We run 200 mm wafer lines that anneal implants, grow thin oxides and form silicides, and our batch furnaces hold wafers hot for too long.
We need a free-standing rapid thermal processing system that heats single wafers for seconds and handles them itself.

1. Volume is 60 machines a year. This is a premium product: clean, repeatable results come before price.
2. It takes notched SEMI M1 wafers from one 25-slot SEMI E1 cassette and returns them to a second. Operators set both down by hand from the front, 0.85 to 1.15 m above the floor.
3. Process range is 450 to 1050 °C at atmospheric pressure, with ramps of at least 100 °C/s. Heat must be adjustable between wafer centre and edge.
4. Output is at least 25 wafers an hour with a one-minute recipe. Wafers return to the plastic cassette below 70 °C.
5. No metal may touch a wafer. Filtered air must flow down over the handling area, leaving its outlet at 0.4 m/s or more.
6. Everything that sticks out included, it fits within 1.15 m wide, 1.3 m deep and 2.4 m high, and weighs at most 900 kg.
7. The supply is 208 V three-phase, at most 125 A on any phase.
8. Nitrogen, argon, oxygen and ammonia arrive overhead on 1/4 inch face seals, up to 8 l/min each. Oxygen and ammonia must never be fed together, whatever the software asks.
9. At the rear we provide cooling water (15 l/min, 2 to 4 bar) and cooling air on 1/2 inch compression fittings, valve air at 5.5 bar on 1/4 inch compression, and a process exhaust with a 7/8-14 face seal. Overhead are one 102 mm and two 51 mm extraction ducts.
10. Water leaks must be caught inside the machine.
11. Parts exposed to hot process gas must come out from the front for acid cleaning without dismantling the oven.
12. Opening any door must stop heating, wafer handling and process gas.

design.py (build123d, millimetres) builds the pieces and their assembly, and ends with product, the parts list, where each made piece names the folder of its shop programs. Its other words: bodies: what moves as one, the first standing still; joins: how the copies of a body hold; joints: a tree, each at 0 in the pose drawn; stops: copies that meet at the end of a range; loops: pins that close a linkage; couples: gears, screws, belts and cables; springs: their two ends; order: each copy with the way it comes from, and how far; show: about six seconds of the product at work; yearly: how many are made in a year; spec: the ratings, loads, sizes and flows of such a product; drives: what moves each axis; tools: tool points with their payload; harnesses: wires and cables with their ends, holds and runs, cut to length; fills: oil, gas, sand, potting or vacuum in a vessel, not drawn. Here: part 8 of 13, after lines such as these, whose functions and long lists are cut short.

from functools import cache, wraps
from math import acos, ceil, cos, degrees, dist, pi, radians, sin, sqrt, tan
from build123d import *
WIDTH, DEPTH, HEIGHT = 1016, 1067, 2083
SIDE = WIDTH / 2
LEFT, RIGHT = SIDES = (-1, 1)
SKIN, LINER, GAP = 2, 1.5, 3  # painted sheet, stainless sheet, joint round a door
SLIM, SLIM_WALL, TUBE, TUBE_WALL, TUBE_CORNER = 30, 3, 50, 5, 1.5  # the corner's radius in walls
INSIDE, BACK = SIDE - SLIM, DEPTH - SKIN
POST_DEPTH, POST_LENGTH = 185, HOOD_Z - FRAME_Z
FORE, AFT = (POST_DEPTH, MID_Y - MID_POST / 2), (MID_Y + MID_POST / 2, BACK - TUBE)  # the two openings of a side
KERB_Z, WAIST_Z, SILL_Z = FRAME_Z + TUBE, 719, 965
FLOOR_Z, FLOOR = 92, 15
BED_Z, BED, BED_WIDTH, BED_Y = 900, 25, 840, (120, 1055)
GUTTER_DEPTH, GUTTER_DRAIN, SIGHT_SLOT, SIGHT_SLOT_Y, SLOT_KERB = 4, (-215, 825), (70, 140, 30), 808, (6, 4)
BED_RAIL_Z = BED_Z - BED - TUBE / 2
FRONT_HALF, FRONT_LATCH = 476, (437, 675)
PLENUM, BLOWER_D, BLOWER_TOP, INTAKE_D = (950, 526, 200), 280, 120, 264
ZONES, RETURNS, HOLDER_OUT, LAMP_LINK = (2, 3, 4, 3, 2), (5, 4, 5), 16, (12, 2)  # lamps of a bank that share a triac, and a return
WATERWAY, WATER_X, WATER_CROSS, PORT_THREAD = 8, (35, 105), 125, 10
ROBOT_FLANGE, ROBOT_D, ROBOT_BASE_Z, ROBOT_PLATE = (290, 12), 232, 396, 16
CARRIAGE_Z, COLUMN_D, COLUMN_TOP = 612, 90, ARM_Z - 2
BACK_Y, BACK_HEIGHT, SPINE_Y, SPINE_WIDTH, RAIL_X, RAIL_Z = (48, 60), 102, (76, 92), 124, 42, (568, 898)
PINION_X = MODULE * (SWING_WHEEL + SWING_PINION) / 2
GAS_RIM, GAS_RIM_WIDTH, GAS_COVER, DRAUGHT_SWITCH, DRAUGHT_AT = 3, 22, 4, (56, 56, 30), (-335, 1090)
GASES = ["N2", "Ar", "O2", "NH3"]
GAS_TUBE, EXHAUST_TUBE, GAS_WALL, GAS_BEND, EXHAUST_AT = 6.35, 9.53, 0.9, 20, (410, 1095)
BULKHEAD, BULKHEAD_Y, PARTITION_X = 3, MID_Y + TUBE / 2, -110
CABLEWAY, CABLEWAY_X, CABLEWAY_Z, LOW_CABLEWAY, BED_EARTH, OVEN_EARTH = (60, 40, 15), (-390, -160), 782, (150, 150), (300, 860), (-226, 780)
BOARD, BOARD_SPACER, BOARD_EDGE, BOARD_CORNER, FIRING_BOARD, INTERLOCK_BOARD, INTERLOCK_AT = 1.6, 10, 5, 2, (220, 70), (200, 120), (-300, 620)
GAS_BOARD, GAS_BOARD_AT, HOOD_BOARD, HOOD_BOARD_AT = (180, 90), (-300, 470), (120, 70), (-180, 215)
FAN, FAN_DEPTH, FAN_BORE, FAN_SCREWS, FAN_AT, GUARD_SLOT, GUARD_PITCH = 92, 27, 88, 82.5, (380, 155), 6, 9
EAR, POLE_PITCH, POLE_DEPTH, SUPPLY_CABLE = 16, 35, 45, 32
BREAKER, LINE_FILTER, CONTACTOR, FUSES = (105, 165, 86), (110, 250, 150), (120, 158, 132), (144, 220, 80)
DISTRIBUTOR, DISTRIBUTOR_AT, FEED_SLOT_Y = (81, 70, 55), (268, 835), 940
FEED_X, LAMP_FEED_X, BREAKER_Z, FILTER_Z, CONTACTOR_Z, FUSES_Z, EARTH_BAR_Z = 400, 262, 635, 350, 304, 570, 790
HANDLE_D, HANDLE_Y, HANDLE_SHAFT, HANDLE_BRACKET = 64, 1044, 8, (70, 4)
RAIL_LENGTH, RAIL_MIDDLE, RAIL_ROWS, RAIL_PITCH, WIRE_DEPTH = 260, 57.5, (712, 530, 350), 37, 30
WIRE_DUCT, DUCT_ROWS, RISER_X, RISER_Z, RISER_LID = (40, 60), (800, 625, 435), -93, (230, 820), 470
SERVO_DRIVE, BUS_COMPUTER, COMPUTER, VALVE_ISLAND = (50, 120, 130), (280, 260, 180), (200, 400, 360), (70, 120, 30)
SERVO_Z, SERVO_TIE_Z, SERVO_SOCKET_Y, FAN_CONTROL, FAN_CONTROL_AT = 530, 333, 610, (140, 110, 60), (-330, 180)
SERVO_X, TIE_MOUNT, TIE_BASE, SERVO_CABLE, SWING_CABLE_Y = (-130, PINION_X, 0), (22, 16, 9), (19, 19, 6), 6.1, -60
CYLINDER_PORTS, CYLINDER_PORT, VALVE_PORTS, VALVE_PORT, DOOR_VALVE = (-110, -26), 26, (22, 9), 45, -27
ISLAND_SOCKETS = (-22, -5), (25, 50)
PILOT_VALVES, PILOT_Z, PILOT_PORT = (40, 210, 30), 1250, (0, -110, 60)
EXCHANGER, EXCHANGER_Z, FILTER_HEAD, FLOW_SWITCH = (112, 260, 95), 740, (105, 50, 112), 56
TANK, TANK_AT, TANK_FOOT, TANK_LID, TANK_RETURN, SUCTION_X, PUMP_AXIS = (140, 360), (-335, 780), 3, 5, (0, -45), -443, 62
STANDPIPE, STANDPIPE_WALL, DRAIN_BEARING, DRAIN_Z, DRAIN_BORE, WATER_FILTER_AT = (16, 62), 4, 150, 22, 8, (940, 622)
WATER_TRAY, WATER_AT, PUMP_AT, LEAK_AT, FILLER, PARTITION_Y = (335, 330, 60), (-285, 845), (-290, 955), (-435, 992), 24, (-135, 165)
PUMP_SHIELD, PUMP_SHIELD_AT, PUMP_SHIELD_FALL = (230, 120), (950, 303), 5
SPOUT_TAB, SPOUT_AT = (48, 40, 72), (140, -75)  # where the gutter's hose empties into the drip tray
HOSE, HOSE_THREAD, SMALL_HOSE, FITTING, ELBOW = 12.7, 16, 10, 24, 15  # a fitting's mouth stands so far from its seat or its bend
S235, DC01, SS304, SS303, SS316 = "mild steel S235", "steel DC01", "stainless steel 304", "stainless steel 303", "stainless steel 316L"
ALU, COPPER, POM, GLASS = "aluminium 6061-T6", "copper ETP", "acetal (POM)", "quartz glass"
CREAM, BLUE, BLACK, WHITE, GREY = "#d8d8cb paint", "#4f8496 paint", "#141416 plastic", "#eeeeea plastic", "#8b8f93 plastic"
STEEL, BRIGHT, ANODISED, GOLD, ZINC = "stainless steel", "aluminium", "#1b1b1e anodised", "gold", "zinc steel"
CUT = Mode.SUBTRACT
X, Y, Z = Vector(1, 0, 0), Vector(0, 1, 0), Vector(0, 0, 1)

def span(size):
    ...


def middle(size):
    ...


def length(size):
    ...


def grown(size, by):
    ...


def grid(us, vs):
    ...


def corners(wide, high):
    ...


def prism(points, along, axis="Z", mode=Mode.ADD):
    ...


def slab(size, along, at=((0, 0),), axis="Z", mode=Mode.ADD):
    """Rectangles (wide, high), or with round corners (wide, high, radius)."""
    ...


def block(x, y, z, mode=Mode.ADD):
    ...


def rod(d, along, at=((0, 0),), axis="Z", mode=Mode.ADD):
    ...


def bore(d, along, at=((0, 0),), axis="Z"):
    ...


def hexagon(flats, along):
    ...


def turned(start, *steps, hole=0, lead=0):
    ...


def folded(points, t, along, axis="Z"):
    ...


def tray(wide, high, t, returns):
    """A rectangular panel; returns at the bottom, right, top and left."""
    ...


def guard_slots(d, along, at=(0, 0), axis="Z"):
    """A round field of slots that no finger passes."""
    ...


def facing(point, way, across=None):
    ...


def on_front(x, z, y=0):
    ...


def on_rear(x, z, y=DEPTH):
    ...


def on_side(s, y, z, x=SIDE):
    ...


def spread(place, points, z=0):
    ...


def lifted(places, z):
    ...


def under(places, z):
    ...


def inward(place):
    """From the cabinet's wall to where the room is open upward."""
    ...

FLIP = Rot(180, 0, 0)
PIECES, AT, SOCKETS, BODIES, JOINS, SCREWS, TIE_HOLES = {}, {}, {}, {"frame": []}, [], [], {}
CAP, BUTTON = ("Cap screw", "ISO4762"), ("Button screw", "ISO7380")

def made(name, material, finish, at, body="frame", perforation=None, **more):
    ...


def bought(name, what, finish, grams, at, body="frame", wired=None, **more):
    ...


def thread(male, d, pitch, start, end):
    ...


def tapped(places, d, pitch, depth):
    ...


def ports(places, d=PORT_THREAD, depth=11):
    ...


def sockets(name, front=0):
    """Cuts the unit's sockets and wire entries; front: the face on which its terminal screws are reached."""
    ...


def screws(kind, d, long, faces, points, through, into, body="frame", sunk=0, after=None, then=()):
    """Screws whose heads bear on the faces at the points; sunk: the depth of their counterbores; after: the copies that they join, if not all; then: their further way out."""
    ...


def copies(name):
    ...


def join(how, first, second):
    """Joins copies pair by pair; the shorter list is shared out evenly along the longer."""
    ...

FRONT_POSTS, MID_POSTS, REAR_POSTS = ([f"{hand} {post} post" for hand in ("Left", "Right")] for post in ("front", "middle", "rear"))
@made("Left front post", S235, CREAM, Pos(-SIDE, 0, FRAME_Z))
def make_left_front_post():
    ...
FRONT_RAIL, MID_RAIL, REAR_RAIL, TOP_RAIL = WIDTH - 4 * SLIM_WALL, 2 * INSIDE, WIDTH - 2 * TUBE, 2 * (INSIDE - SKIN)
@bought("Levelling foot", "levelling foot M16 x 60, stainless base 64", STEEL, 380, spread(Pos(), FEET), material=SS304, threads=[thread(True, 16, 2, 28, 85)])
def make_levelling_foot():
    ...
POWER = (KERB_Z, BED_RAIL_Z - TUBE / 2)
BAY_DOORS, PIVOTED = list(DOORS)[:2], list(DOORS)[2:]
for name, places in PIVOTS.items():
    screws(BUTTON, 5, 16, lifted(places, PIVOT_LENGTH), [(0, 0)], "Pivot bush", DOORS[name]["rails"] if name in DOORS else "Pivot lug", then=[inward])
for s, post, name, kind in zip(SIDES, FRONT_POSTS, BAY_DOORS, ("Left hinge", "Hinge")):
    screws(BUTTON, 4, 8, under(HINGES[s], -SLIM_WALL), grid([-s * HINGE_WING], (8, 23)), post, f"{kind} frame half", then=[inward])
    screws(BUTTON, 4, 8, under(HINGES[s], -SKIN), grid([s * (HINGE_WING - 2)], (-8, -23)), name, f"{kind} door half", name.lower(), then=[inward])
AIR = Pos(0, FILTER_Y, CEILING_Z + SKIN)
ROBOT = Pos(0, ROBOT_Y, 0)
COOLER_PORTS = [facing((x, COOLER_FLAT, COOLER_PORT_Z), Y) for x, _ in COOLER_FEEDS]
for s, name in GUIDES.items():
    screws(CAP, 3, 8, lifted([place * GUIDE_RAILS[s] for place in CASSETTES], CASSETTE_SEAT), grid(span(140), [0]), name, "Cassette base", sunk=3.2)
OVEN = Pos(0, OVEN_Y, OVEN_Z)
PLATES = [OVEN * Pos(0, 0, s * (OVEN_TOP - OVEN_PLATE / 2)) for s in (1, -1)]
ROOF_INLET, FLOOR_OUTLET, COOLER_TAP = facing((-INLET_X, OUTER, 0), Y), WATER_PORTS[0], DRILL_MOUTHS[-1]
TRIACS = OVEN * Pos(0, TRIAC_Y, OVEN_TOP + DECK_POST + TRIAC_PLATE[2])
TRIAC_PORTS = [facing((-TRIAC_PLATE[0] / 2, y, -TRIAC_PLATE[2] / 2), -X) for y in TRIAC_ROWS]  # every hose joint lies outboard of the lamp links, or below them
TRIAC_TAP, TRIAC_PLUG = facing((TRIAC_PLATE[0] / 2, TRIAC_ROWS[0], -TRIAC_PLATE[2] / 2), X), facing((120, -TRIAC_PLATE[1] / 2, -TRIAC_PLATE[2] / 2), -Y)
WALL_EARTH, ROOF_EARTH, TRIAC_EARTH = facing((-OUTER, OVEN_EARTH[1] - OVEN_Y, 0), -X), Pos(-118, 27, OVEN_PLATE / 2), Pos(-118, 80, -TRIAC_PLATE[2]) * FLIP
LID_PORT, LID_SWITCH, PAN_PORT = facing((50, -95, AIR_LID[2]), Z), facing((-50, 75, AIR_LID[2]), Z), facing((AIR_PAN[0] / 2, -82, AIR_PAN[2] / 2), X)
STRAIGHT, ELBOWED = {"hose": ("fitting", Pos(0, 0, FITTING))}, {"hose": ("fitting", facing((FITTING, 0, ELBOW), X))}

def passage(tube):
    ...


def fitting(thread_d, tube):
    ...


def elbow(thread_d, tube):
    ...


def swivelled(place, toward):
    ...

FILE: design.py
screws(CAP, 6, 12, lifted(AT["Gas box foot"], 3), grid([20], (-120, 0, 120)), "Gas box foot", "Bed")


# ======== Power and controls
def on_power_plate(x, z):
    return on_rear(x, z, BULKHEAD_Y + BULKHEAD)


def cased(wide, high, deep):
    """A unit's case on a foot plate that stands out above and below."""
    slab((wide, high, 3), (0, deep))
    slab((wide, high + 2 * EAR, 3), (0, 2))


def mount(name, size, plate, d=5, long=10):
    screws(BUTTON, d, long, lifted(AT[name], 2), [(s * (size[0] / 2 - 12), s * (size[1] + EAR) / 2) for s in SIDES], name, plate)


def on_din_rail(wide, high, deep):
    block(wide, high, (4, deep))
    block(wide, 35, (6.5, 7.5), CUT)
    block(wide, 33.8, (4, 6.5), CUT)


def terminals(high, depth, ways, pitch, x=0):
    """A row of screw terminals at each end of a unit."""
    return {end: ("ferrule", facing((x, s * high / 2, depth), Y * s, X), ways, pitch) for end, s in (("top", 1), ("bottom", -1))}


def switchgear(name, wide, high, deep):
    cased(wide, high, deep)
    slab((wide, 64), (POLE_DEPTH + 20, deep), grid([0], span(high)), mode=CUT)
    sockets(name, POLE_DEPTH + 20)


def modular(name):
    """Two modules to DIN 43880."""
    on_din_rail(36, 85, 50)
    block(36, 45, (50, 68))
    sockets(name, 50)


def rail_x(place):
    """The rails have six places, counted from the left."""
    return RAIL_MIDDLE + RAIL_PITCH * (place - 2.5)


def on_rail(row, *places):
    return [on_power_plate(rail_x(place), RAIL_ROWS[row]) for place in places]


def wire_duct(long, slots):
    block(long, WIRE_DUCT[0], (0, WIRE_DUCT[1]))
    block(long, WIRE_DUCT[0] - 4, (2, WIRE_DUCT[1] - 1), CUT)
    block(long, WIRE_DUCT[0] - 5, (2, WIRE_DUCT[1]), CUT)
    slab((12, WIRE_DUCT[0]), (12, WIRE_DUCT[1]), grid(slots, [0]), mode=CUT)


def duct_lid(long):
    """Its beads catch under the lips of the duct's fingers."""
    block(long, WIRE_DUCT[0], (0, 1.5))
    for s in SIDES:
        prism([(s * (WIRE_DUCT[0] / 2 - u), v) for u, v in ((4, 0), (4, -4), (2.9, -4), (2.05, -1), (2.55, -1), (2.55, 0))][::s], long, "X")


def board_holes(size, columns=2):
    wide, high = (side - 2 * BOARD_EDGE for side in size)
    return grid([wide * (k / (columns - 1) - 0.5) for k in range(columns)], span(high))


DIN_RAILS = [on_power_plate(RAIL_MIDDLE, z) for z in RAIL_ROWS]
INTERLOCKS, GAS_INTERLOCKS = (on_front(*at, BULKHEAD_Y - BOARD_SPACER) for at in (INTERLOCK_AT, GAS_BOARD_AT))
HOOD_JUNCTION = AIR * Pos(*HOOD_BOARD_AT, PLENUM[2] + BOARD_SPACER)
FIRING_POST = (-48, -10)  # takes the push on the gate plugs
BOARD_HOLES = {"Firing board": [*board_holes(FIRING_BOARD), FIRING_POST], "Interlock board": board_holes(INTERLOCK_BOARD, 3), "Gas board": board_holes(GAS_BOARD, 3), "Hood board": board_holes(HOOD_BOARD)}
SIGNALS = ["RED_SIGN", "GREEN_SIGN", "RED_TOWER", "GREEN_TOWER"]
HEADERS = {  # on the interlock board: the middle, and the net of each pin
    "J1": ((68, 46), ["+24V", "0V", "SAFE", "DRIVES", "LAMPS", "RESET", "PUMP", "RUN", "DRIVES", "LAMPS_OFF",
                      "DRIVES_OFF", "+24V", "S11", "S12", "S21", "S22", "GUARD1", "SHUT", "GUARD2", "SHUT2"]),
    "J2": ((-68, -46), ["S11", "STOP1", "S21", "STOP2", "FUSED", "RESET", "SAFE", "HOLD", "HOLD", "ON", "ON", "0V"]),
    "J3": ((-28, -46), ["GUARD1", "DOOR1", "DOOR1", "DOOR2", "DOOR2", "DOOR3", "GUARD2", "TWIN1"]),
    "J4": ((-68, 46), ["DOOR3", "DOOR4", "DOOR4", "DOOR5", "DOOR5", "DOOR6", "FUSED", "DRY", "DRY", "LEVEL", "LEVEL", "FLOW", "FLOW", "COOL", "STOP1", "S12", "STOP2", "S22",
                       "PUMP", "0V", "GAS_FEED", "GAS_ON", "TWIN1", "TWIN2"]),
    "J5": ((-26, 46), ["FUSED", "0V", "DOOR6", "SHUT", *SIGNALS, "TWIN2", "SHUT2"]),
    "J6": ((66, -46), ["FUSED", "0V", "HEAT", "IS_SAFE", "IS_ON", "IS_SHUT", "IS_FLOW", "IS_LEVEL", "IS_COOL", "IS_LAMPS", *SIGNALS]),
    "J7": ((10, -46), ["FUSED", "0V", "GAS_ON", "0V", "HEAT", "FIRE", "AIR_ON", None])}
OVEN_VALVES = ["OPEN_VALVE", "SHUT_VALVE", "AIR_VALVE", "OVEN_OPEN", "OVEN_SHUT", "PIN_VALVE"]
GAS_HEADERS = {
    "J1": ((10, 31), HEADERS["J7"][1]),
    "J2": ((70, -31), ["0V", "DRAUGHT", *OVEN_VALVES, *(f"ASK_{gas}" for gas in GASES)]),
    "J3": ((10, -31), [*GASES, "0V", "GAS_ON", "DRAUGHT", None]),
    "J4": ((70, 31), ["FUSED", *OVEN_VALVES, "AIR_ON", "0V", None])}
HOOD_HEADERS = {
    "J1": ((-38, 20), HEADERS["J5"][1]),
    "J2": ((-38, -20), [*SIGNALS, *["0V"] * len(SIGNALS)]),
    "J3": ((-12, -20), ["DOOR6", "DOOR7", "TWIN2", "TWIN3"]),
    "J4": ((38, 20), ["DOOR7", "DOOR8", "DOOR8", "SHUT", "IONS", "0V", "TWIN3", "SHUT2"])}
FIRING_HEADERS = {
    "J1": ((-92, 12), ["+24V", "0V", "A", "B"]),
    **{f"J{bank + 2}": ((-80 + 32 * bank, -24), [net for zone in range(len(ZONES)) for net in ("GATES", f"GATE{len(ZONES) * bank + zone + 1}")]) for bank in range(2)},
    "J4": ((98, 0), ["TAP1", None, "TAP2", None, "TAP3"])}
EARTH_BAR, EARTH_STUDS, EARTH_COLLAR = (150, 20, 5), (-40, 0, 40), 16


@made("Bulkhead", "galvanised steel DX51D", ZINC, Pos(0, BULKHEAD_Y, FLOOR_Z))
def make_bulkhead():
    with BuildPart() as p:
        folded([(0, BED_Z - BED - 4 - FLOOR_Z), (0, 0), (32, 0)], BULKHEAD, MID_RAIL - 10, "X")
        slab(CABLEWAY, (0, BULKHEAD), grid(CABLEWAY_X, [CABLEWAY_Z - FLOOR_Z]) + [(LOW_CABLEWAY[0], LOW_CABLEWAY[1] - FLOOR_Z)], "Y", CUT)
        guard_slots(FAN_BORE, (0, BULKHEAD), (FAN_AT[0], FAN_AT[1] - FLOOR_Z), "Y")
    return p.part


@bought("Cableway grommet", "open grommet for a 60 x 40 cut-out in 3 sheet", "black rubber", 8, [on_rear(x, z, BULKHEAD_Y) for x, z in (*grid(CABLEWAY_X, [CABLEWAY_Z]), LOW_CABLEWAY)], material="rubber EPDM")
def make_cableway_grommet():
    with BuildPart() as p:
        slab(CABLEWAY, (0, BULKHEAD))
        slab(grown(CABLEWAY, 0.8), (-1.5, 0))
        slab(grown(CABLEWAY, 3), (BULKHEAD, BULKHEAD + 1.5))
        slab(grown(CABLEWAY, -2), (-1.5, BULKHEAD + 1.5), mode=CUT)
    return p.part


@bought("Main breaker", "moulded case breaker 3 x 125 A, with rotary mechanism and shunt trip 24 V 12 W", GREY, 2200, on_power_plate(FEED_X, BREAKER_Z), material="BMC",
        wired={**terminals(BREAKER[1], POLE_DEPTH, 3, POLE_PITCH), "trip": ("ferrule", facing((BREAKER[0] / 2, 72, 14), X, Y), 2, 6)})
def make_main_breaker():
    with BuildPart() as p:
        switchgear("Main breaker", *BREAKER)
        block(70, 70, (BREAKER[2], BREAKER[2] + 30))
        bore(HANDLE_SHAFT + 0.2, (BREAKER[2], BREAKER[2] + 30))  # its square drive is left out
    return p.part


HANDLE, HANDLE_UNIT = on_rear(FEED_X, BREAKER_Z, HANDLE_Y), "rotary breaker handle with extension shaft, two detents, padlockable"


@made("Handle bracket", S235, CREAM, HANDLE)
def make_handle_bracket():
    with BuildPart() as p:
        high, thick = HANDLE_BRACKET
        block((FEED_X - REAR_RAIL / 2, high / 2), high, (-thick, 0))
        bore(HANDLE_SHAFT + 4, (-thick, 0))
    return p.part


@bought("Breaker handle base", HANDLE_UNIT, "#e0b810 plastic", 60, HANDLE, material="PA6-GF30")
def make_breaker_handle_base():
    with BuildPart() as p:
        turned(0, (HANDLE_D, DEPTH - HANDLE_Y), hole=HANDLE_SHAFT + 0.2)  # stands through the shut power door
        bore(16.4, (0, 4.2))
    return p.part


@bought("Breaker handle", HANDLE_UNIT, "#c8321e plastic", 170, HANDLE, "breaker handle", material="zinc")
def make_breaker_handle():
    with BuildPart() as p:
        face = DEPTH - HANDLE_Y + 0.1
        turned(BULKHEAD_Y + BULKHEAD + BREAKER[2] + 5 - HANDLE_Y, (HANDLE_SHAFT, 0.2), (16, 4.1), (HANDLE_SHAFT, face), (30, face + 6))
        slab((14, HANDLE_D - 6, 5), (face, face + 26))
        bore(8, 14, [(18, face + 16)], "X")  # for a padlock
    return p.part


@bought("Line filter", "three-phase line filter 130 A", ZINC, 6000, on_power_plate(FEED_X, FILTER_Z), wired=terminals(LINE_FILTER[1], POLE_DEPTH, 3, POLE_PITCH), material=DC01)
def make_line_filter():
    with BuildPart() as p:
        switchgear("Line filter", *LINE_FILTER)
    return p.part


@bought("Contactor", "contactor 3 x 150 A, electronic coil 24 V, a make and a mirror contact, with tap-off terminals on its line side", GREY, 2500, on_power_plate(LAMP_FEED_X, CONTACTOR_Z), material="BMC",
        wired={**terminals(CONTACTOR[1], POLE_DEPTH, 3, POLE_PITCH), "control": ("ferrule", facing((CONTACTOR[0] / 2, 50, WIRE_DEPTH), X, Y), 6, 6), "tap": ("ferrule", facing((CONTACTOR[0] / 2, -42, WIRE_DEPTH), X, Y), 2, 18)})
def make_contactor():
    with BuildPart() as p:
        switchgear("Contactor", *CONTACTOR)
    return p.part


@bought("Fuse holder", "finger-safe fuse board on a three-phase busbar 160 A, gG fuses: four each of 16, 25 and 32 A in 10 x 38, four of 40 A in 14 x 51", GREY, 1900, on_power_plate(LAMP_FEED_X, FUSES_Z), material="BMC",
        wired={"bottom": terminals(FUSES[1], POLE_DEPTH, 3, POLE_PITCH)["bottom"], **{name: terminals(FUSES[1], POLE_DEPTH, *row)["top"] for name, *row in (("lines", 10, 8, 30), ("returns", 6, 10, -41))}})
def make_fuse_holder():
    with BuildPart() as p:
        switchgear("Fuse holder", *FUSES)
        slab((15, 44), (FUSES[2], FUSES[2] + 12), grid([22 * (k - 2.5) for k in range(6)], (7, 54)))
        slab((24, 58), (FUSES[2], FUSES[2] + 12), grid([33 * (k - 1.5) for k in range(4)], [-47]))
    return p.part


@bought("Distributor", "finger-safe two-tier terminal block, ten through ways of 10 mm2, 57 A, and six of 16 mm2, 76 A, with three taps fused at 0.5 A", GREY, 420, Pos(*DISTRIBUTOR_AT, BED_Z), material="PA6",
        wired={"taps": ("Mini-Fit 3", Pos(30, -25, DISTRIBUTOR[2])),
               **{f"{name} in": ("ferrule", facing((0, DISTRIBUTOR[1] / 2, z), Y, X), ways, DISTRIBUTOR[0] / ways) for name, z, ways in (("lines", 46, 10), ("returns", 20, 6))},
               **{name: ("ferrule", Pos(0, y, DISTRIBUTOR[2]), ways, DISTRIBUTOR[0] / ways) for name, y, ways in (("lines", 18, 10), ("returns", -8, 6))}})
def make_distributor():
    with BuildPart() as p:
        cased(*DISTRIBUTOR)
        sockets("Distributor")
    return p.part


@bought("DIN rail", "top hat rail 35 x 7.5 x 260, EN 60715", ZINC, 85, DIN_RAILS, material=DC01)
def make_din_rail():
    with BuildPart() as p:
        block(RAIL_LENGTH, 27, (0, 7.5))
        block(RAIL_LENGTH, 35, (6.5, 7.5))
        block(RAIL_LENGTH, 25, (1, 7.5), CUT)
    return p.part


@bought("Primary breaker", "circuit breaker 2 x 16 A, curve D, for a rail", WHITE, 230, on_rail(2, 4), wired=terminals(85, WIRE_DEPTH, 2, 18), material="PA6")
def make_primary_breaker():
    with BuildPart() as p:
        modular("Primary breaker")
        block(32, 6, (68, 76))
    return p.part


@bought("Branch breaker", "circuit breaker 2 x 6 A, AC or DC, for a rail", WHITE, 230, on_rail(0, 1, 2, 3, 4, 5), wired=SOCKETS["Primary breaker"], material="PA6")
def make_branch_breaker():
    with BuildPart() as p:
        modular("Branch breaker")  # DC supplies, pump, blower, computers, 24 V
        block(32, 6, (68, 76))
    return p.part


@bought("Drive contactor", "contactor 2 x 25 A, DC rated, coil 24 V, a make and a mirror contact, for a rail", GREY, 260, on_rail(1, 4), wired=terminals(85, WIRE_DEPTH, 5, 6.5), material="PA6")
def make_drive_contactor():
    with BuildPart() as p:
        modular("Drive contactor")
    return p.part


@bought("Pump contactor", "installation contactor 2 x 25 A, AC-3 9 A, coil 24 V, for a rail", GREY, 240, on_rail(0, 0), wired=terminals(85, WIRE_DEPTH, 3, 10), material="PA6")
def make_pump_contactor():
    with BuildPart() as p:
        modular("Pump contactor")
    return p.part


@bought("Safety relay", "double safety relay 24 V for a rail: stop and guards, each with two channels and its own output, monitored reset with feedback loop", "#e0b810 plastic", 280, on_rail(1, 5),
        wired=terminals(99, WIRE_DEPTH, 9, 3.5), material="PA6")
def make_safety_relay():
    with BuildPart() as p:
        on_din_rail(36, 99, 50)
        block(36, 75, (50, 115))
        sockets("Safety relay", 50)
    return p.part


def rail_supply(name):
    on_din_rail(73, 100, 50)
    block(73, 76, (50, 130))
    slab((60, 3), (127, 130), grid([0], range(-28, 29, 8)), mode=CUT)
    sockets(name, 50)


@bought("DC supply", "power supply for a rail, 208 V to 24 V, 240 W", BRIGHT, 1000, on_rail(1, 0.5), wired=terminals(100, WIRE_DEPTH, 3, 7.5, RAIL_PITCH / 2), material=ALU)
def make_dc_supply():
    with BuildPart() as p:
        rail_supply("DC supply")
    return p.part


@bought("Drive supply", "power supply for a rail, 208 V to 48 V, 480 W", BRIGHT, 1500, on_rail(1, 2.5), wired=SOCKETS["DC supply"], material=ALU)
def make_drive_supply():
    with BuildPart() as p:
        rail_supply("Drive supply")
    return p.part


@bought("Terminal row", "rail terminal block 4 mm2: four through terminals, and two earth terminals that bond to the rail", GREY, 70, on_rail(2, 0, 1, 2, 3), wired=terminals(56, WIRE_DEPTH, 6, 6), material="PA6")
def make_terminal_row():
    with BuildPart() as p:
        on_din_rail(36.5, 56, 47)  # pump, blower, computers, earth and commons
        sockets("Terminal row", 47)
    return p.part


@bought("End clamp", "slide-on end clamp with screw, for a 35 rail", GREY, 10, [place * Pos(-s * (RAIL_PITCH / 2 + 4.5), 0) for row, last in enumerate((5, 5, 4)) for s, place in zip(SIDES, on_rail(row, 0, last))], material="PA6")
def make_end_clamp():
    with BuildPart() as p:
        on_din_rail(9, 50, 35)
        bore(4, (25, 35))
    return p.part


@bought("Cable duct", "slotted wiring duct 40 x 60 x 260", GREY, 130, [on_power_plate(RAIL_MIDDLE, z) for z in DUCT_ROWS], material="PVC")
def make_cable_duct():
    with BuildPart() as p:
        wire_duct(RAIL_LENGTH, [RAIL_PITCH * k / 2 for k in range(-6, 7)])
    return p.part


@bought("Riser duct", "slotted wiring duct 40 x 60 x 590", GREY, 290, on_power_plate(RISER_X, middle(RISER_Z)) * Rot(0, 0, 90), material="PVC")
def make_riser_duct():
    with BuildPart() as p:
        wire_duct(length(RISER_Z), range(-280, 281, 20))
        slab((68, WIRE_DUCT[0]), (12, WIRE_DUCT[1]), [(20 * round((z - middle(RISER_Z)) / 20), 0) for z in DUCT_ROWS], mode=CUT)  # fingers are broken out where the ducts meet
    return p.part


@bought("Cable duct lid", "wiring duct lid 40 x 260", GREY, 25, lifted(AT["Cable duct"], WIRE_DUCT[1]), material="PVC")
def make_cable_duct_lid():
    with BuildPart() as p:
        duct_lid(RAIL_LENGTH)
    return p.part


@bought("Riser duct lid", "wiring duct lid 40 x 470", GREY, 45, AT["Riser duct"][0] * Pos((length(RISER_Z) - RISER_LID) / 2, 0, WIRE_DUCT[1]), material="PVC")
def make_riser_duct_lid():
    with BuildPart() as p:
        duct_lid(RISER_LID)
    return p.part


FAN_PLACE, FAN_UNIT = on_front(*FAN_AT, BULKHEAD_Y), "axial fan 92 with finger guard, brushless motor 24 V 4 W, 90 m3/h"


@bought("Fan case", FAN_UNIT, BLACK, 85, FAN_PLACE, wired={"lead": ("lead", facing((-FAN / 2, 30, 8), -X))}, material="PBT-GF30")
def make_fan_case():
    with BuildPart() as p:
        slab((FAN, FAN, 4), (0, FAN_DEPTH))  # blows the bay's spent air over the switchgear and out of the power door
        bore(FAN_BORE, (0, FAN_DEPTH - 2))
        guard_slots(FAN_BORE, (FAN_DEPTH - 2, FAN_DEPTH))
        turned(5, (28, FAN_DEPTH - 2), (36, FAN_DEPTH))
    return p.part


@bought("Fan wheel", FAN_UNIT, BLACK, 30, FAN_PLACE, "fan wheel", material="PBT-GF30")
def make_fan_wheel():
    with BuildPart() as p:
        rod(36, (3, 23))
        with Locations((0, 0, 13)), PolarLocations(28.5, 7):
            Box(27, 20, 1.2, rotation=(50, 0, 0))
        bore(28.2, (4.9, 23))
    return p.part


@made("Earth bar", COPPER, "tin", on_power_plate(LAMP_FEED_X + 10, EARTH_BAR_Z), threads=tapped(spread(Pos(), grid(EARTH_STUDS, [0]), EARTH_BAR[2]), 8, 1.25, EARTH_BAR[2]))
def make_earth_bar():
    with BuildPart() as p:
        block(*EARTH_BAR[:2], (0, EARTH_BAR[2]))
        bore(8, (0, EARTH_BAR[2]), grid(EARTH_STUDS, [0]))
    return p.part


def earth_stud(d, foot):
    """The lug lies on its collar, under the nut."""
    rod(d, (foot, 3 * d))
    rod(EARTH_COLLAR, (0, 4))
    hexagon(1.6 * d, (4 + d / 2, 4 + 1.3 * d))


@bought("Earth bolt", "earthing bolt M8 with collar, toothed washer and nut", "brass", 20, spread(AT["Earth bar"][0], grid(EARTH_STUDS, [0]), EARTH_BAR[2]) + under(Pos(*BED_EARTH), BED_Z - BED)
        + [Pos(*OVEN_EARTH, BED_Z), OVEN * WALL_EARTH, PLATES[0] * ROOF_EARTH, TRIACS * TRIAC_EARTH], material="brass C360", threads=[thread(True, 8, 1.25, 0, -4.5)])
def make_earth_bolt():
    with BuildPart() as p:
        earth_stud(8, -4.5)
    return p.part


# Each door of the base is bonded to the frame along its pivots' axis: (stud on the door, stud on the frame, what carries that, the way from the first to the second)
STUD_IN, STUD_DOWN = 55, 260
BONDS = {"Water door": (on_side(LEFT, AFT[0] + STUD_IN, WAIST_Z - STUD_DOWN, SIDE - SKIN) * FLIP, on_power_plate(STUD_IN - INSIDE, WAIST_Z), "Bulkhead", Z),
         "Power door": (on_front(STUD_IN - REAR_RAIL / 2, POWER[1] - STUD_DOWN, BACK - SKIN), on_front(STUD_IN - REAR_RAIL / 2, BED_RAIL_Z - 11, AFT[1]), "Rear bed rail", Z),
         "Front door": (on_rear(STUD_IN + STUD_DOWN - FRONT_HALF, KERB_Z + STUD_IN, SKIN), Pos(STUD_IN - FRONT_HALF, POST_DEPTH / 2, FLOOR_Z), "Front floor", -X),
         **{name: (on_side(s, FORE[0] + STUD_IN, WAIST_Z - STUD_DOWN, SIDE - SKIN) * FLIP, on_side(s, POST_DEPTH / 2, WAIST_Z, SIDE - SLIM_WALL) * FLIP, post, Z) for s, name, post in zip(SIDES, PIVOTED, FRONT_POSTS)}}


@bought("Earth stud", "earthing weld stud M6 with collar, toothed washer and nut", ZINC, 9, [bond[k] for k in (0, 1) for bond in BONDS.values()], [name.lower() for name in BONDS] + ["frame"] * len(BONDS), material=S235)
def make_earth_stud():
    with BuildPart() as p:
        earth_stud(6, 0)
    return p.part


@bought("Transformer", "isolating transformer 208 V to 208 and 120 V, 3 kVA", "#3b3f44 paint", 36000, Pos(60, 900, FLOOR_Z), wired={"windings": ("ferrule", facing((-70, -55, 222), -Y), 7, 10)}, material="electrical steel M400-50A")
def make_transformer():
    with BuildPart() as p:
        block(240, 190, (0, 4))
        block(240, 110, (4, 210))
        slab((150, 180, 25), (48, 166))
        block((-110, -30), (-55, -20), (210, 236))
        sockets("Transformer", 236)
        block(50, 6, (210, 250))
        bore(22, 6, [(0, 230)], "Y")  # lifting eye
    return p.part


@bought("Servo drive", "servo drive 48 V 5 A, logic 24 V, with field bus", BLACK, 900, [on_front(x, SERVO_Z, BULKHEAD_Y) for x in SERVO_X], material=ALU,
        wired={name: (by, facing((0, SERVO_DRIVE[1] / 2, out), Y)) for name, by, out in (("power", "pluggable 5.08 5", 25), ("in", "RJ45", 80), ("out", "RJ45", 110))})
def make_servo_drive():
    with BuildPart() as p:
        cased(*SERVO_DRIVE)
        sockets("Servo drive")
    return p.part


@bought("Bus computer", "real-time bus computer in a 12-slot card rack, with 24 V inputs and outputs, 120 V 150 W", BRIGHT, 11000, Pos(-270, 340, FLOOR_Z), material=ALU,
        wired={"mains": ("C13", facing((40, BUS_COMPUTER[1] / 2, 40), Y)), "host": ("RJ45", facing((BUS_COMPUTER[0] / 2, -100, 40), X)),
               "drives": ("RJ45", Pos(100, 100, BUS_COMPUTER[2])), "interlocks": ("D-sub 15", Pos(36, 110, BUS_COMPUTER[2])), "gas": ("D-sub 25", Pos(-80, 40, BUS_COMPUTER[2])),
               **{name: (f"D-sub {pins}", Pos(x, 40, BUS_COMPUTER[2])) for name, pins, x in (("heat", 9, -20), ("firing", 9, 25), ("valves", 15, 80))},
               **{k: ("Micro-Fit 2x2", Pos(20 + 30 * k, -100, BUS_COMPUTER[2])) for k in range(2)}})
def make_bus_computer():
    with BuildPart() as p:
        cased(*BUS_COMPUTER)
        slab((18, 8), (20, BUS_COMPUTER[2] - 20), grid([20.3 * (k - 5.5) for k in range(12)], [-BUS_COMPUTER[1] / 2]))
        sockets("Bus computer")
    return p.part


@bought("Interface computer", "industrial computer, 120 V 250 W", "#c9c6b8 paint", 13000, Pos(300, 300, FLOOR_Z), material=DC01,
        wired={"mains": ("C13", facing((-20, COMPUTER[1] / 2, 40), Y)), "bus": ("RJ45", facing((-COMPUTER[0] / 2, -60, 40), -X)), "diskette": ("USB-A", Pos(-80, -70, COMPUTER[2])),
               **{k: ("D-sub 25", Pos(70, 15 + 60 * k, COMPUTER[2])) for k in range(3)}})
def make_interface_computer():
    with BuildPart() as p:
        cased(*COMPUTER)
        sockets("Interface computer")
    return p.part


@bought("Valve island", "valve base with regulator, soft-start dump valve, 5/3 valve with two coils and vented centre, 3/2 valve, all 24 V, a take-off for pilot air and two M8 sockets", GREY, 1050, Pos(350, 760, BED_Z), material=ALU,
        wired={"air": ("fitting", facing((-12, VALVE_ISLAND[1] / 2 + 10, 20), Y)), "pilot": ("fitting", Pos(0, -50, VALVE_ISLAND[2] + 10)), "pins": ("fitting", facing((24, -VALVE_ISLAND[1] / 2 - 8, 44), -Y)), "trunk": ("D-sub 9", facing((15, -VALVE_ISLAND[1] / 2, 16), -Y)),
               **{name: (by, Pos(*at, VALVE_ISLAND[2] + 4)) for name, by, at in zip(("reeds", "spare"), ("M8 4", "M8 3"), ISLAND_SOCKETS)}})
def make_valve_island():
    with BuildPart() as p:
        cased(*VALVE_ISLAND)
        slab((VALVE_ISLAND[0], 18), (VALVE_ISLAND[2], 62), [(0, DOOR_VALVE)])
        rod(9, (-VALVE_PORT, 0), grid([DOOR_VALVE], VALVE_PORTS), "X")
        block((13, 35), (-58, -40), (VALVE_ISLAND[2], 56))  # the lift pins' valve
        block((2, 35), (-15, 3), (VALVE_ISLAND[2], 56))  # the dump valve ahead of both
        rod(9, (-VALVE_ISLAND[1] / 2 - 8, -50), [(24, 44)], "Y")
        rod(40, (VALVE_ISLAND[2], 80), [(0, 25)])
        rod(12, (0, VALVE_ISLAND[1] / 2 + 10), [(-12, 20)], "Y")
        rod(12, (0, VALVE_ISLAND[2] + 10), [(0, -50)])
        rod(8, (0, VALVE_ISLAND[2] + 4), ISLAND_SOCKETS)
        sockets("Valve island")
    return p.part


@bought("Air valve", "2/2 solenoid valve 24 V 8 W, normally closed, 3/4-20 inlet, push-in outlets for 1/2 inch and 10 tube", "brass", 380, lifted(AT["Half inch union"][2], -10), material="brass C360",
        wired={"hose": ("fitting", Pos(0, 0, -70) * FLIP), "lower": ("fitting", facing((0, -28, -44), -Y)), "coil": ("lead", facing((-13, 40, -29), -X))}, threads=[thread(False, 19.05, 1.27, 0, -9)])
def make_air_valve():
    with BuildPart() as p:
        turned(-70, (19, -54), (28, 0), hole=passage(HOSE))
        block(26, (12, 56), (-44, -14))
        rod(16, (-28, -8), [(0, -44)], "Y")
        bore(passage(SMALL_HOSE), (-28, 0), [(0, -44)], "Y")
        bore(19.05, (-9, 0))
    return p.part


@bought("Fan control", "fan speed controller 208 V 2 A with fuse", GREY, 450, AIR * Pos(*FAN_CONTROL_AT, PLENUM[2]), material="PC",
        wired={"mains": ("Mini-Fit 2x2", facing((-50, FAN_CONTROL[1] / 2, 40), Y)), "blower": ("Mini-Fit 3", facing((40, -FAN_CONTROL[1] / 2, 40), -Y))})
def make_fan_control():
    with BuildPart() as p:
        cased(*FAN_CONTROL)
        rod(16, (FAN_CONTROL[2], FAN_CONTROL[2] + 12), [(-35, 20)])
        sockets("Fan control")
    return p.part


@bought("Tie mount", "cable tie saddle 22 x 16 for M4", WHITE, 1.5, [*(on_front(x, SERVO_TIE_Z, BULKHEAD_Y) for x in SERVO_X), ROBOT * on_front(PINION_X, CARRIAGE_Z - ROBOT_PLATE / 2, -BACK_Y[0])], ["frame"] * 3 + ["carriage"], material="PA6")
def make_tie_mount():
    with BuildPart() as p:
        slab((*TIE_MOUNT[:2], 3), (0, TIE_MOUNT[2]))
        bore(9, (3, TIE_MOUNT[2]))
        block(TIE_MOUNT[0], 5, (5.5, 7.5), CUT)
    return p.part


@made("Interlock board", "FR4", "green", INTERLOCKS)
def make_interlock_board():
    with BuildPart() as p:
        slab((*INTERLOCK_BOARD, BOARD_CORNER), (0, BOARD))
    return p.part


@made("Gas board", "FR4", "green", GAS_INTERLOCKS)
def make_gas_board():
    with BuildPart() as p:
        slab((*GAS_BOARD, BOARD_CORNER), (0, BOARD))
    return p.part


@made("Hood board", "FR4", "green", HOOD_JUNCTION)
def make_hood_board():
    with BuildPart() as p:
        slab((*HOOD_BOARD, BOARD_CORNER), (0, BOARD))
    return p.part


def on_spacers(board):
    owners = [name for name, holes in BOARD_HOLES.items() for _ in holes]
    return [*(spacer for spacer, owner in zip(copies("Board spacer"), owners) if owner == board), board]


@bought("Board spacer", "nylon spacer 6 x 10 for M3", WHITE, 0.3, [place for name, holes in BOARD_HOLES.items() for place in spread(AT[name][0], holes, -BOARD_SPACER)], material="PA6")
def make_board_spacer():
    with BuildPart() as p:
        rod(6, (0, BOARD_SPACER))
    return p.part


screws(CAP, 6, 12, on_power_plate(0, BED_RAIL_Z), grid((-420, -140, 140, 420), [0]), "Bulkhead", "Middle bed rail", then=[inward])
screws(CAP, 6, 12, lifted(AT["Bulkhead"], BULKHEAD), grid((-420, -140, 140, 420), [20]), "Bulkhead", "Rear floor", then=[30])
screws(CAP, 8, 16, lifted(AT["Transformer"], 4), corners(210, 160), "Transformer", "Rear floor")
screws(CAP, 4, 25, lifted(HANDLE, DEPTH - HANDLE_Y), grid(span(46), [0]), "Breaker handle base", "Handle bracket", sunk=4.5)
join("weld", "Handle bracket", "Right rear post")
screws(CAP, 6, 12, lifted(AT["Earth bar"], EARTH_BAR[2]), grid(span(EARTH_BAR[0] - 20), [0]), "Earth bar", "Bulkhead")
screws(CAP, 4, 35, lifted(FAN_PLACE, FAN_DEPTH), corners(FAN_SCREWS, FAN_SCREWS), "Fan case", "Bulkhead")
screws(BUTTON, 4, 8, lifted(DIN_RAILS, 1), grid(span(RAIL_LENGTH - 14), [0]), "DIN rail", "Bulkhead")
screws(BUTTON, 4, 5, lifted(AT["Cable duct"], 2), grid(span(RAIL_LENGTH - 40), [0]), "Cable duct", "Bulkhead")
screws(BUTTON, 4, 5, lifted(AT["Riser duct"], 2), grid((-270, 130, 270), [0]), "Riser duct", "Bulkhead")
for (name, holes), plate in zip(BOARD_HOLES.items(), ("Triac plate", "Bulkhead", "Bulkhead", "Plenum")):
    screws(CAP, 3, 16, lifted(AT[name], BOARD), holes, [name, "Board spacer"], plate, after=[name])
for name, size, plate in (("Main breaker", BREAKER, "Bulkhead"), ("Line filter", LINE_FILTER, "Bulkhead"), ("Contactor", CONTACTOR, "Bulkhead"), ("Fuse holder", FUSES, "Bulkhead"), ("Servo drive", SERVO_DRIVE, "Bulkhead"),
                          ("Bus computer", BUS_COMPUTER, "Front floor"), ("Interface computer", COMPUTER, "Front floor"), ("Valve island", VALVE_ISLAND, "Bed"), ("Fan control", FAN_CONTROL, "Plenum"),
                          ("Pilot valves", PILOT_VALVES, "Gas box"), ("Draught switch", DRAUGHT_SWITCH, "Gas box"), ("Distributor", DISTRIBUTOR, "Bed")):
    mount(name, size, plate, *(3, 6) * (plate in ("Plenum", "Gas box")))
screws(BUTTON, 4, 8, lifted(AT["Tie mount"][:3], 3), [(0, 0)], "Tie mount", "Bulkhead", after=copies("Tie mount")[:3])
screws(BUTTON, 4, 10, lifted(AT["Tie mount"][3], 3), [(0, 0)], "Tie mount", "Carriage", "carriage", after=["Tie mount-4"])
ON_RAILS = [["Pump contactor", "Branch breaker"], ["DC supply", "Drive supply", "Drive contactor", "Safety relay"], ["Primary breaker", "Terminal row"]]
for rail, units in zip(copies("DIN rail"), ON_RAILS):
    join("snap", units, rail)
join("clamp", "End clamp", "DIN rail")
join("snap", ["Cable duct lid", "Riser duct lid"], ["Cable duct", "Riser duct"])
join("snap", "Cableway grommet", "Bulkhead")
join("weld", "Earth stud", [*BONDS, *(host for _, _, host, _ in BONDS.values())])  # stud welds
DOOR_STUDS, FRAME_STUDS = copies("Earth stud")[:len(BONDS)], copies("Earth stud")[len(BONDS):]


# ======== Water loop: tank, pump, filter, triac plate, oven roof, walls and floor, exchanger and flow switch lie in series;
# a branch from the triac plate to the oven's floor takes about 1 l/min of cold water through the wafer's cooling plate
TANK_PLACE, PUMP = (Pos(*at, FLOOR_Z + SKIN + STANDPIPE[1]) for at in (TANK_AT, PUMP_AT))
FOOT_SCREWS = spread(TANK_PLACE, corners(TANK[0] - 20, TANK[0] - 20)), spread(PUMP, grid((-118, 142), span(72)))
TANK_PORTS = [Rot(0, 0, bearing) * facing((TANK_AT[0] - SUCTION_X, 0, z), X) for bearing, z in ((180, PUMP_AXIS), (DRAIN_BEARING, DRAIN_Z))]
SUCTION, DRAIN = (TANK_PLACE * port for port in TANK_PORTS)
DRAIN_PLUG, DRAIN_UNIT = facing((0, 0, 20), Y, Z), "drain cock M16 x 1.5 with hose tail 12, quarter turn, PTFE seats"
PUMP_PORTS = [facing((SUCTION_X - PUMP_AT[0], 0, PUMP_AXIS), -X), Pos(-85, 0, 135)]
FILTER_PORTS = spread(Pos(), grid((25, -25), [0]), FILTER_HEAD[2])
LOOP_OUT, LOOP_IN, MAINS_IN, MAINS_OUT = spread(Pos(), corners(EXCHANGER[0] - 50, EXCHANGER[1] - 50), EXCHANGER[2] + 6)  # the exchanger's ports, in counterflow


def on_partition(y, z):
    return facing((PARTITION_X, y, z), -X)


def hose_ports(large, small=()):
    return tapped(large, HOSE_THREAD, 1.5, 10) + tapped(small, PORT_THREAD, 1, 10)

@made("Drip tray", SS304, STEEL, Pos(*WATER_AT, FLOOR_Z))
def make_drip_tray():
    with BuildPart() as p:
        (left, right), high = span(WATER_TRAY[0]), WATER_TRAY[2]  # holds 6.2 litres: all the water of the loop
        folded([(left, high), (left, 0), (right, 0), (right, high)], SKIN, WATER_TRAY[1] - 2 * SKIN, "Y")
        folded([(right, high), (right, SPOUT_TAB[2]), (right - SPOUT_TAB[0], SPOUT_TAB[2])], SKIN, tuple(SPOUT_AT[1] + y for y in span(SPOUT_TAB[1])), "Y")
        bore(20, (SPOUT_TAB[2] - SKIN, SPOUT_TAB[2]), [SPOUT_AT])
    return p.part


@made("Drip tray end", SS304, STEEL, [facing((WATER_AT[0], WATER_AT[1] + s * (WATER_TRAY[1] / 2 - SKIN), FLOOR_Z), Y * s) for s in SIDES])
def make_drip_tray_end():
    with BuildPart() as p:
        block(WATER_TRAY[0], (0, WATER_TRAY[2]), (0, SKIN))
    return p.part


@made("Standpipe", SS304, STEEL, lifted(sum(FOOT_SCREWS, []), -STANDPIPE[1]))
def make_standpipe():
    with BuildPart() as p:
        turned(0, STANDPIPE, hole=STANDPIPE[0] - 2 * STANDPIPE_WALL)  # carries tank or pump above the tray's rim, so that no spill reaches the screw's hole
    return p.part


@bought("Leak switch", "floor leak switch 24 V 1 A, opens at 1 mm of water, self-adhesive", WHITE, 20, Pos(*LEAK_AT, FLOOR_Z + SKIN), wired={"lead": ("lead", Pos(0, 0, 30))}, material="PVC")
def make_leak_switch():
    with BuildPart() as p:
        turned(0, (24, 20), (9, 30))
        slab((4, 24), (0, 4), grid((-5, 5), [0]), mode=CUT)
    return p.part


@made("Partition", "galvanised steel DX51D", ZINC, Pos(PARTITION_X, WATER_AT[1], FLOOR_Z))
def make_partition():
    with BuildPart() as p:
        folded([(0, POWER[1] - FLOOR_Z), (0, 0), (36, 0)], BULKHEAD, PARTITION_Y, "Y")
    return p.part


@made("Pump shield", SS304, STEEL, Pos(PARTITION_X - PUMP_SHIELD[0] / 2, *PUMP_SHIELD_AT) * Rot(PUMP_SHIELD_FALL, 0, 0) * FLIP)
def make_pump_shield():
    with BuildPart() as p:
        tray(*PUMP_SHIELD, LINER, (14, 24, 0, 0))  # sheds drips from hoses, exchanger and filter in front of the motor
    return p.part


@made("Slot kerb", "rubber EPDM", "black rubber", Pos(0, SIGHT_SLOT_Y, BED_Z))
def make_slot_kerb():
    with BuildPart() as p:
        wide, high = SLOT_KERB  # keeps water out of the pyrometer's slot, which lies over the transformer
        slab(grown(SIGHT_SLOT, wide), (0, high))
        slab(SIGHT_SLOT, (0, high), mode=CUT)
    return p.part

@bought("Water valve", "2/2 solenoid valve for water, 24 V 8 W, normally closed, 3/4-20 inlet, outlet for 1/2 inch tube", "brass", 340, lifted(AT["Half inch union"][1], -10), material="brass C360",
        wired={"hose": ("fitting", Pos(0, 0, -56) * FLIP), "coil": ("lead", facing((40, 13, -27), Y))}, threads=[thread(False, 19.05, 1.27, 0, -9)])
def make_water_valve():
    with BuildPart() as p:
        turned(-56, (19, -46), (28, 0), hole=passage(HOSE))  # shuts off the works' water whenever the pump stops
        block((12, 52), 26, (-42, -12))
        bore(19.05, (-9, 0))
    return p.part


@bought("Water check valve", "check valve for water, 0.1 bar, inlet for 1/2 inch tube, 3/4-20 outlet", "brass", 90, lifted(AT["Half inch union"][0], -10), material="brass C360",
        wired={"hose": ("fitting", Pos(0, 0, -32) * FLIP)}, threads=[thread(False, 19.05, 1.27, 0, -9)])
def make_water_check_valve():
    with BuildPart() as p:
        turned(-32, (19, -26), (26, 0), hole=passage(HOSE))  # keeps the works' return out of a burst hose
        bore(19.05, (-9, 0))
    return p.part


@made("Tank floor", SS304, STEEL, TANK_PLACE)
def make_tank_floor():
    with BuildPart() as p:
        slab((TANK[0] + 10, TANK[0] + 10, 10), (0, TANK_FOOT))
    return p.part


@made("Tank shell", SS304, STEEL, lifted(TANK_PLACE, TANK_FOOT))
def make_tank_shell():
    with BuildPart() as p:
        turned(0, TANK, hole=TANK[0] - 2 * SKIN)
        ports([Pos(0, 0, -TANK_FOOT) * port for port in TANK_PORTS], 20, 50)
    return p.part


SOCKET_SHOULDER = SUCTION_X - TANK_AT[0] + TANK[0] / 2
SPOUT = AT["Drip tray"][0] * Pos(*SPOUT_AT, SPOUT_TAB[2] - SOCKET_SHOULDER)


@made("Tank socket", SS304, STEEL, [SUCTION, DRAIN, SPOUT], threads=hose_ports([Pos()]))
def make_tank_socket():
    with BuildPart() as p:
        turned(SOCKET_SHOULDER - 5, (19.8, SOCKET_SHOULDER), (26, 0), hole=HOSE_THREAD)
    return p.part


@bought("Drain cock", DRAIN_UNIT, STEEL, 75, DRAIN, material=SS316, threads=[thread(True, HOSE_THREAD, 1.5, 0, -8)])
def make_drain_cock():
    with BuildPart() as p:
        turned(-8, (HOSE_THREAD, 0), (11, 42), (12.5, 48))
        hexagon(22, (0, 34))
        bore(DRAIN_BORE, (-8, 48))
        ports(lifted(DRAIN_PLUG, 11), 14.05, 19)
    return p.part


@bought("Drain cock plug", DRAIN_UNIT, STEEL, 25, DRAIN * DRAIN_PLUG, "drain cock", material=SS316)
def make_drain_cock_plug():
    with BuildPart() as p:
        turned(-8, (14, 11), (8, 14))
        slab((7, 32, 3), (14, 22))
        bore(DRAIN_BORE, 14, axis="Y")
    return p.part


@made("Tank lid", SS304, STEEL, lifted(TANK_PLACE, TANK_FOOT + TANK[1]), threads=[thread(False, FILLER, 1.5, TANK_LID, 0), *tapped([Pos(*TANK_RETURN, TANK_LID)], HOSE_THREAD, 1.5, TANK_LID)])
def make_tank_lid():
    with BuildPart() as p:
        rod(TANK[0], (0, TANK_LID))
        bore(HOSE_THREAD, (0, TANK_LID), [TANK_RETURN])
        bore(FILLER, (0, TANK_LID))
    return p.part


@bought("Filler cap", "vented filler cap M24 x 1.5 with level switch", BLACK, 40, lifted(AT["Tank lid"], TANK_LID), wired={"lead": ("lead", Pos(0, 0, 16))}, material="PP", threads=[thread(True, FILLER, 1.5, 0, -8)])
def make_filler_cap():
    with BuildPart() as p:
        turned(-150, (19, -125), (8, -8), (FILLER, 0), (40, 16))
    return p.part


@bought("Dip pipe", "tank fitting M16 x 1.5, male and female, with dip pipe", STEEL, 160, AT["Tank lid"][0] * Pos(*TANK_RETURN, TANK_LID), material=SS316, threads=[thread(True, HOSE_THREAD, 1.5, 0, -9), *hose_ports([Pos(0, 0, 16)])])
def make_dip_pipe():
    with BuildPart() as p:
        turned(120 - TANK[1], (14, -9), (HOSE_THREAD, 0))
        hexagon(22, (0, 16))
        bore(12, (-TANK[1], 16))
        ports([Pos(0, 0, 16)], HOSE_THREAD)
    return p.part


@bought("Flow switch", "water flow switch 10 l/min, 24 V, M16 x 1.5 male and female", STEEL, 350, lifted(AT["Dip pipe"], 16), wired={"lead": ("lead", facing((-32, 0, FLOW_SWITCH / 2), -X))}, material=SS316,
        threads=[thread(True, HOSE_THREAD, 1.5, 0, -8), *hose_ports([Pos(0, 0, FLOW_SWITCH)])])
def make_flow_switch():
    with BuildPart() as p:
        rod(HOSE_THREAD, (-8, 0))
        hexagon(27, (0, FLOW_SWITCH))
        block((-32, 0), 20, (10, FLOW_SWITCH - 10))
        bore(11, (-8, FLOW_SWITCH))
        ports([Pos(0, 0, FLOW_SWITCH)], HOSE_THREAD)
    return p.part


@bought("Water pump", "stainless magnet-drive turbine pump 12 l/min at 4 bar, 208 V 550 W, with thermal cut-out", "#2b4a6f paint", 9500, PUMP, wired={"lead": ("lead", facing((100, -30, 125), -Y))}, material=SS316, threads=hose_ports(PUMP_PORTS))
def make_water_pump():
    with BuildPart() as p:
        inlet, outlet = (place.position for place in PUMP_PORTS)
        block((-128, 152), 96, (0, 4))
        block((0, 80), 50, (4, 20))
        block((70, 125), 60, (100, 138))
        for d, along in ((100, (-60, 130)), (90, (-105, -60)), (26, (inlet.X, -105))):
            rod(d, along, [(0, PUMP_AXIS)], "X")
        rod(26, (PUMP_AXIS, outlet.Z), [(outlet.X, 0)])
        ports(PUMP_PORTS, HOSE_THREAD)
        bore(12, (inlet.X, outlet.X), [(0, PUMP_AXIS)], "X")
        bore(13, (PUMP_AXIS - 8, outlet.Z), [(outlet.X, 0)])
    return p.part


@bought("Heat exchanger", "brazed plate heat exchanger 30 kW, 40 plates", STEEL, 7200, on_partition(WATER_AT[1] + middle(PARTITION_Y), EXCHANGER_Z) * Rot(0, 0, 90), material=SS316, threads=hose_ports([LOOP_OUT, MAINS_OUT, MAINS_IN], [LOOP_IN]))
def make_heat_exchanger():
    with BuildPart() as p:
        cased(*EXCHANGER)
        rod(28, (EXCHANGER[2], LOOP_IN.position.Z), corners(EXCHANGER[0] - 50, EXCHANGER[1] - 50))
        ports([LOOP_OUT, MAINS_OUT, MAINS_IN], HOSE_THREAD, 30)
        ports([LOOP_IN], depth=30)
        bore(20, EXCHANGER[1] - 20, grid(span(EXCHANGER[0] - 50), [EXCHANGER[2] - 25]), "Y")
    return p.part


@bought("Water filter", "filter and de-ioniser cartridge in a 10 inch housing", "#2f5f9e plastic", 2200, on_partition(*WATER_FILTER_AT), material="PP", threads=hose_ports(FILTER_PORTS[:1], FILTER_PORTS[1:]))
def make_water_filter():
    with BuildPart() as p:
        cased(*FILTER_HEAD)
        rod(95, (-290, 0), [(0, 58)], "Y")
        ports(FILTER_PORTS[:1], HOSE_THREAD, 30)
        ports(FILTER_PORTS[1:], depth=30)
        bore(20, 70, [(0, FILTER_HEAD[2] - 30)], "X")
    return p.part


WATER_FILTER, COOLED = AT["Water filter"][0], AT["Heat exchanger"][0]


@bought("Hose elbow", "swivel elbow M16 x 1.5 for 1/2 inch tube", STEEL, 50, [swivelled(SUCTION, Y), swivelled(PUMP * PUMP_PORTS[0], -Y), swivelled(COOLED * MAINS_OUT, Z), swivelled(COOLED * MAINS_IN, Y * 4 + Z),
                                                                              facing((*GUTTER_DRAIN, BED_Z - BED), -Z, -X)],
        wired=ELBOWED, material=SS316, threads=[thread(True, HOSE_THREAD, 1.5, 0, -8)])
def make_hose_elbow():
    with BuildPart() as p:
        elbow(HOSE_THREAD, HOSE)
    return p.part


@bought("Hose fitting", "straight fitting M16 x 1.5 for 1/2 inch tube", STEEL, 35, [PUMP * PUMP_PORTS[1], WATER_FILTER * FILTER_PORTS[0], COOLED * LOOP_OUT, *lifted(AT["Flow switch"], FLOW_SWITCH), SPOUT],
        wired=STRAIGHT, material=SS316, threads=[thread(True, HOSE_THREAD, 1.5, 0, -8)])
def make_hose_fitting():
    with BuildPart() as p:
        fitting(HOSE_THREAD, HOSE)
    return p.part


@bought("Water elbow", "swivel elbow M10 x 1 for 10 tube", STEEL, 28, [swivelled(TRIACS * TRIAC_PORTS[0], -Z), swivelled(TRIACS * TRIAC_PORTS[1], Y * 4 - Z * 3), swivelled(PLATES[0] * ROOF_INLET, -X), swivelled(PLATES[1] * FLOOR_OUTLET, -X)],
        wired=ELBOWED, material=SS316, threads=[thread(True, PORT_THREAD, 1, 0, -8)])
def make_water_elbow():
    with BuildPart() as p:
        elbow(PORT_THREAD, SMALL_HOSE)
    return p.part


@bought("Water fitting", "straight fitting M10 x 1 for 10 tube", STEEL, 18, [WATER_FILTER * FILTER_PORTS[1], COOLED * LOOP_IN, AT["Air pan"][0] * PAN_PORT], wired=STRAIGHT, material=SS316, threads=[thread(True, PORT_THREAD, 1, 0, -8)])
def make_water_fitting():
    with BuildPart() as p:
        fitting(PORT_THREAD, SMALL_HOSE)
    return p.part


@bought("Branch fitting", "straight fitting M10 x 1 for 1/4 inch tube", STEEL, 16, [*(AT["Low pedestal"][0] * port for port in COOLER_PORTS), TRIACS * TRIAC_TAP], wired=STRAIGHT, material=SS316, threads=[thread(True, PORT_THREAD, 1, 0, -8)])
def make_branch_fitting():
    with BuildPart() as p:
        fitting(PORT_THREAD, GAS_TUBE)
    return p.part


@bought("Branch elbow", "swivel elbow M10 x 1 for 1/4 inch tube, with orifice 1.3", STEEL, 22, swivelled(PLATES[1] * COOLER_TAP, Z), wired=ELBOWED, material=SS316, threads=[thread(True, PORT_THREAD, 1, 0, -8)])
def make_branch_elbow():
    with BuildPart() as p:
        elbow(PORT_THREAD, GAS_TUBE)
        turned(-8, (5, -6), hole=1.3)
    return p.part


join("glue", "Leak switch", "Drip tray")
join("glue", "Slot kerb", "Bed")
screws(BUTTON, 4, 8, AT["Pump shield"][0] * facing((PUMP_SHIELD[0] / 2 - LINER, 0, -15), -X), grid(span(80), [0]), "Pump shield", "Partition")
join("weld", ["Standpipe", "Drip tray end", "Tank socket-3"], "Drip tray")  # TIG, tight all round
join("weld", ["Tank floor", "Tank lid", *copies("Tank socket")[:2]], "Tank shell")  # TIG
screws(CAP, 6, 12, lifted(AT["Partition"], BULKHEAD), grid([22], (-110, 20, 150)), "Partition", "Rear floor")
for name, places, foot in zip(("Tank floor", "Water pump"), FOOT_SCREWS, (TANK_FOOT, 4)):
    screws(CAP, 6, 80, lifted(places, foot), [(0, 0)], [name, "Drip tray"], "Rear floor")
for name, size in (("Heat exchanger", EXCHANGER), ("Water filter", FILTER_HEAD)):
    mount(name, size, "Partition")
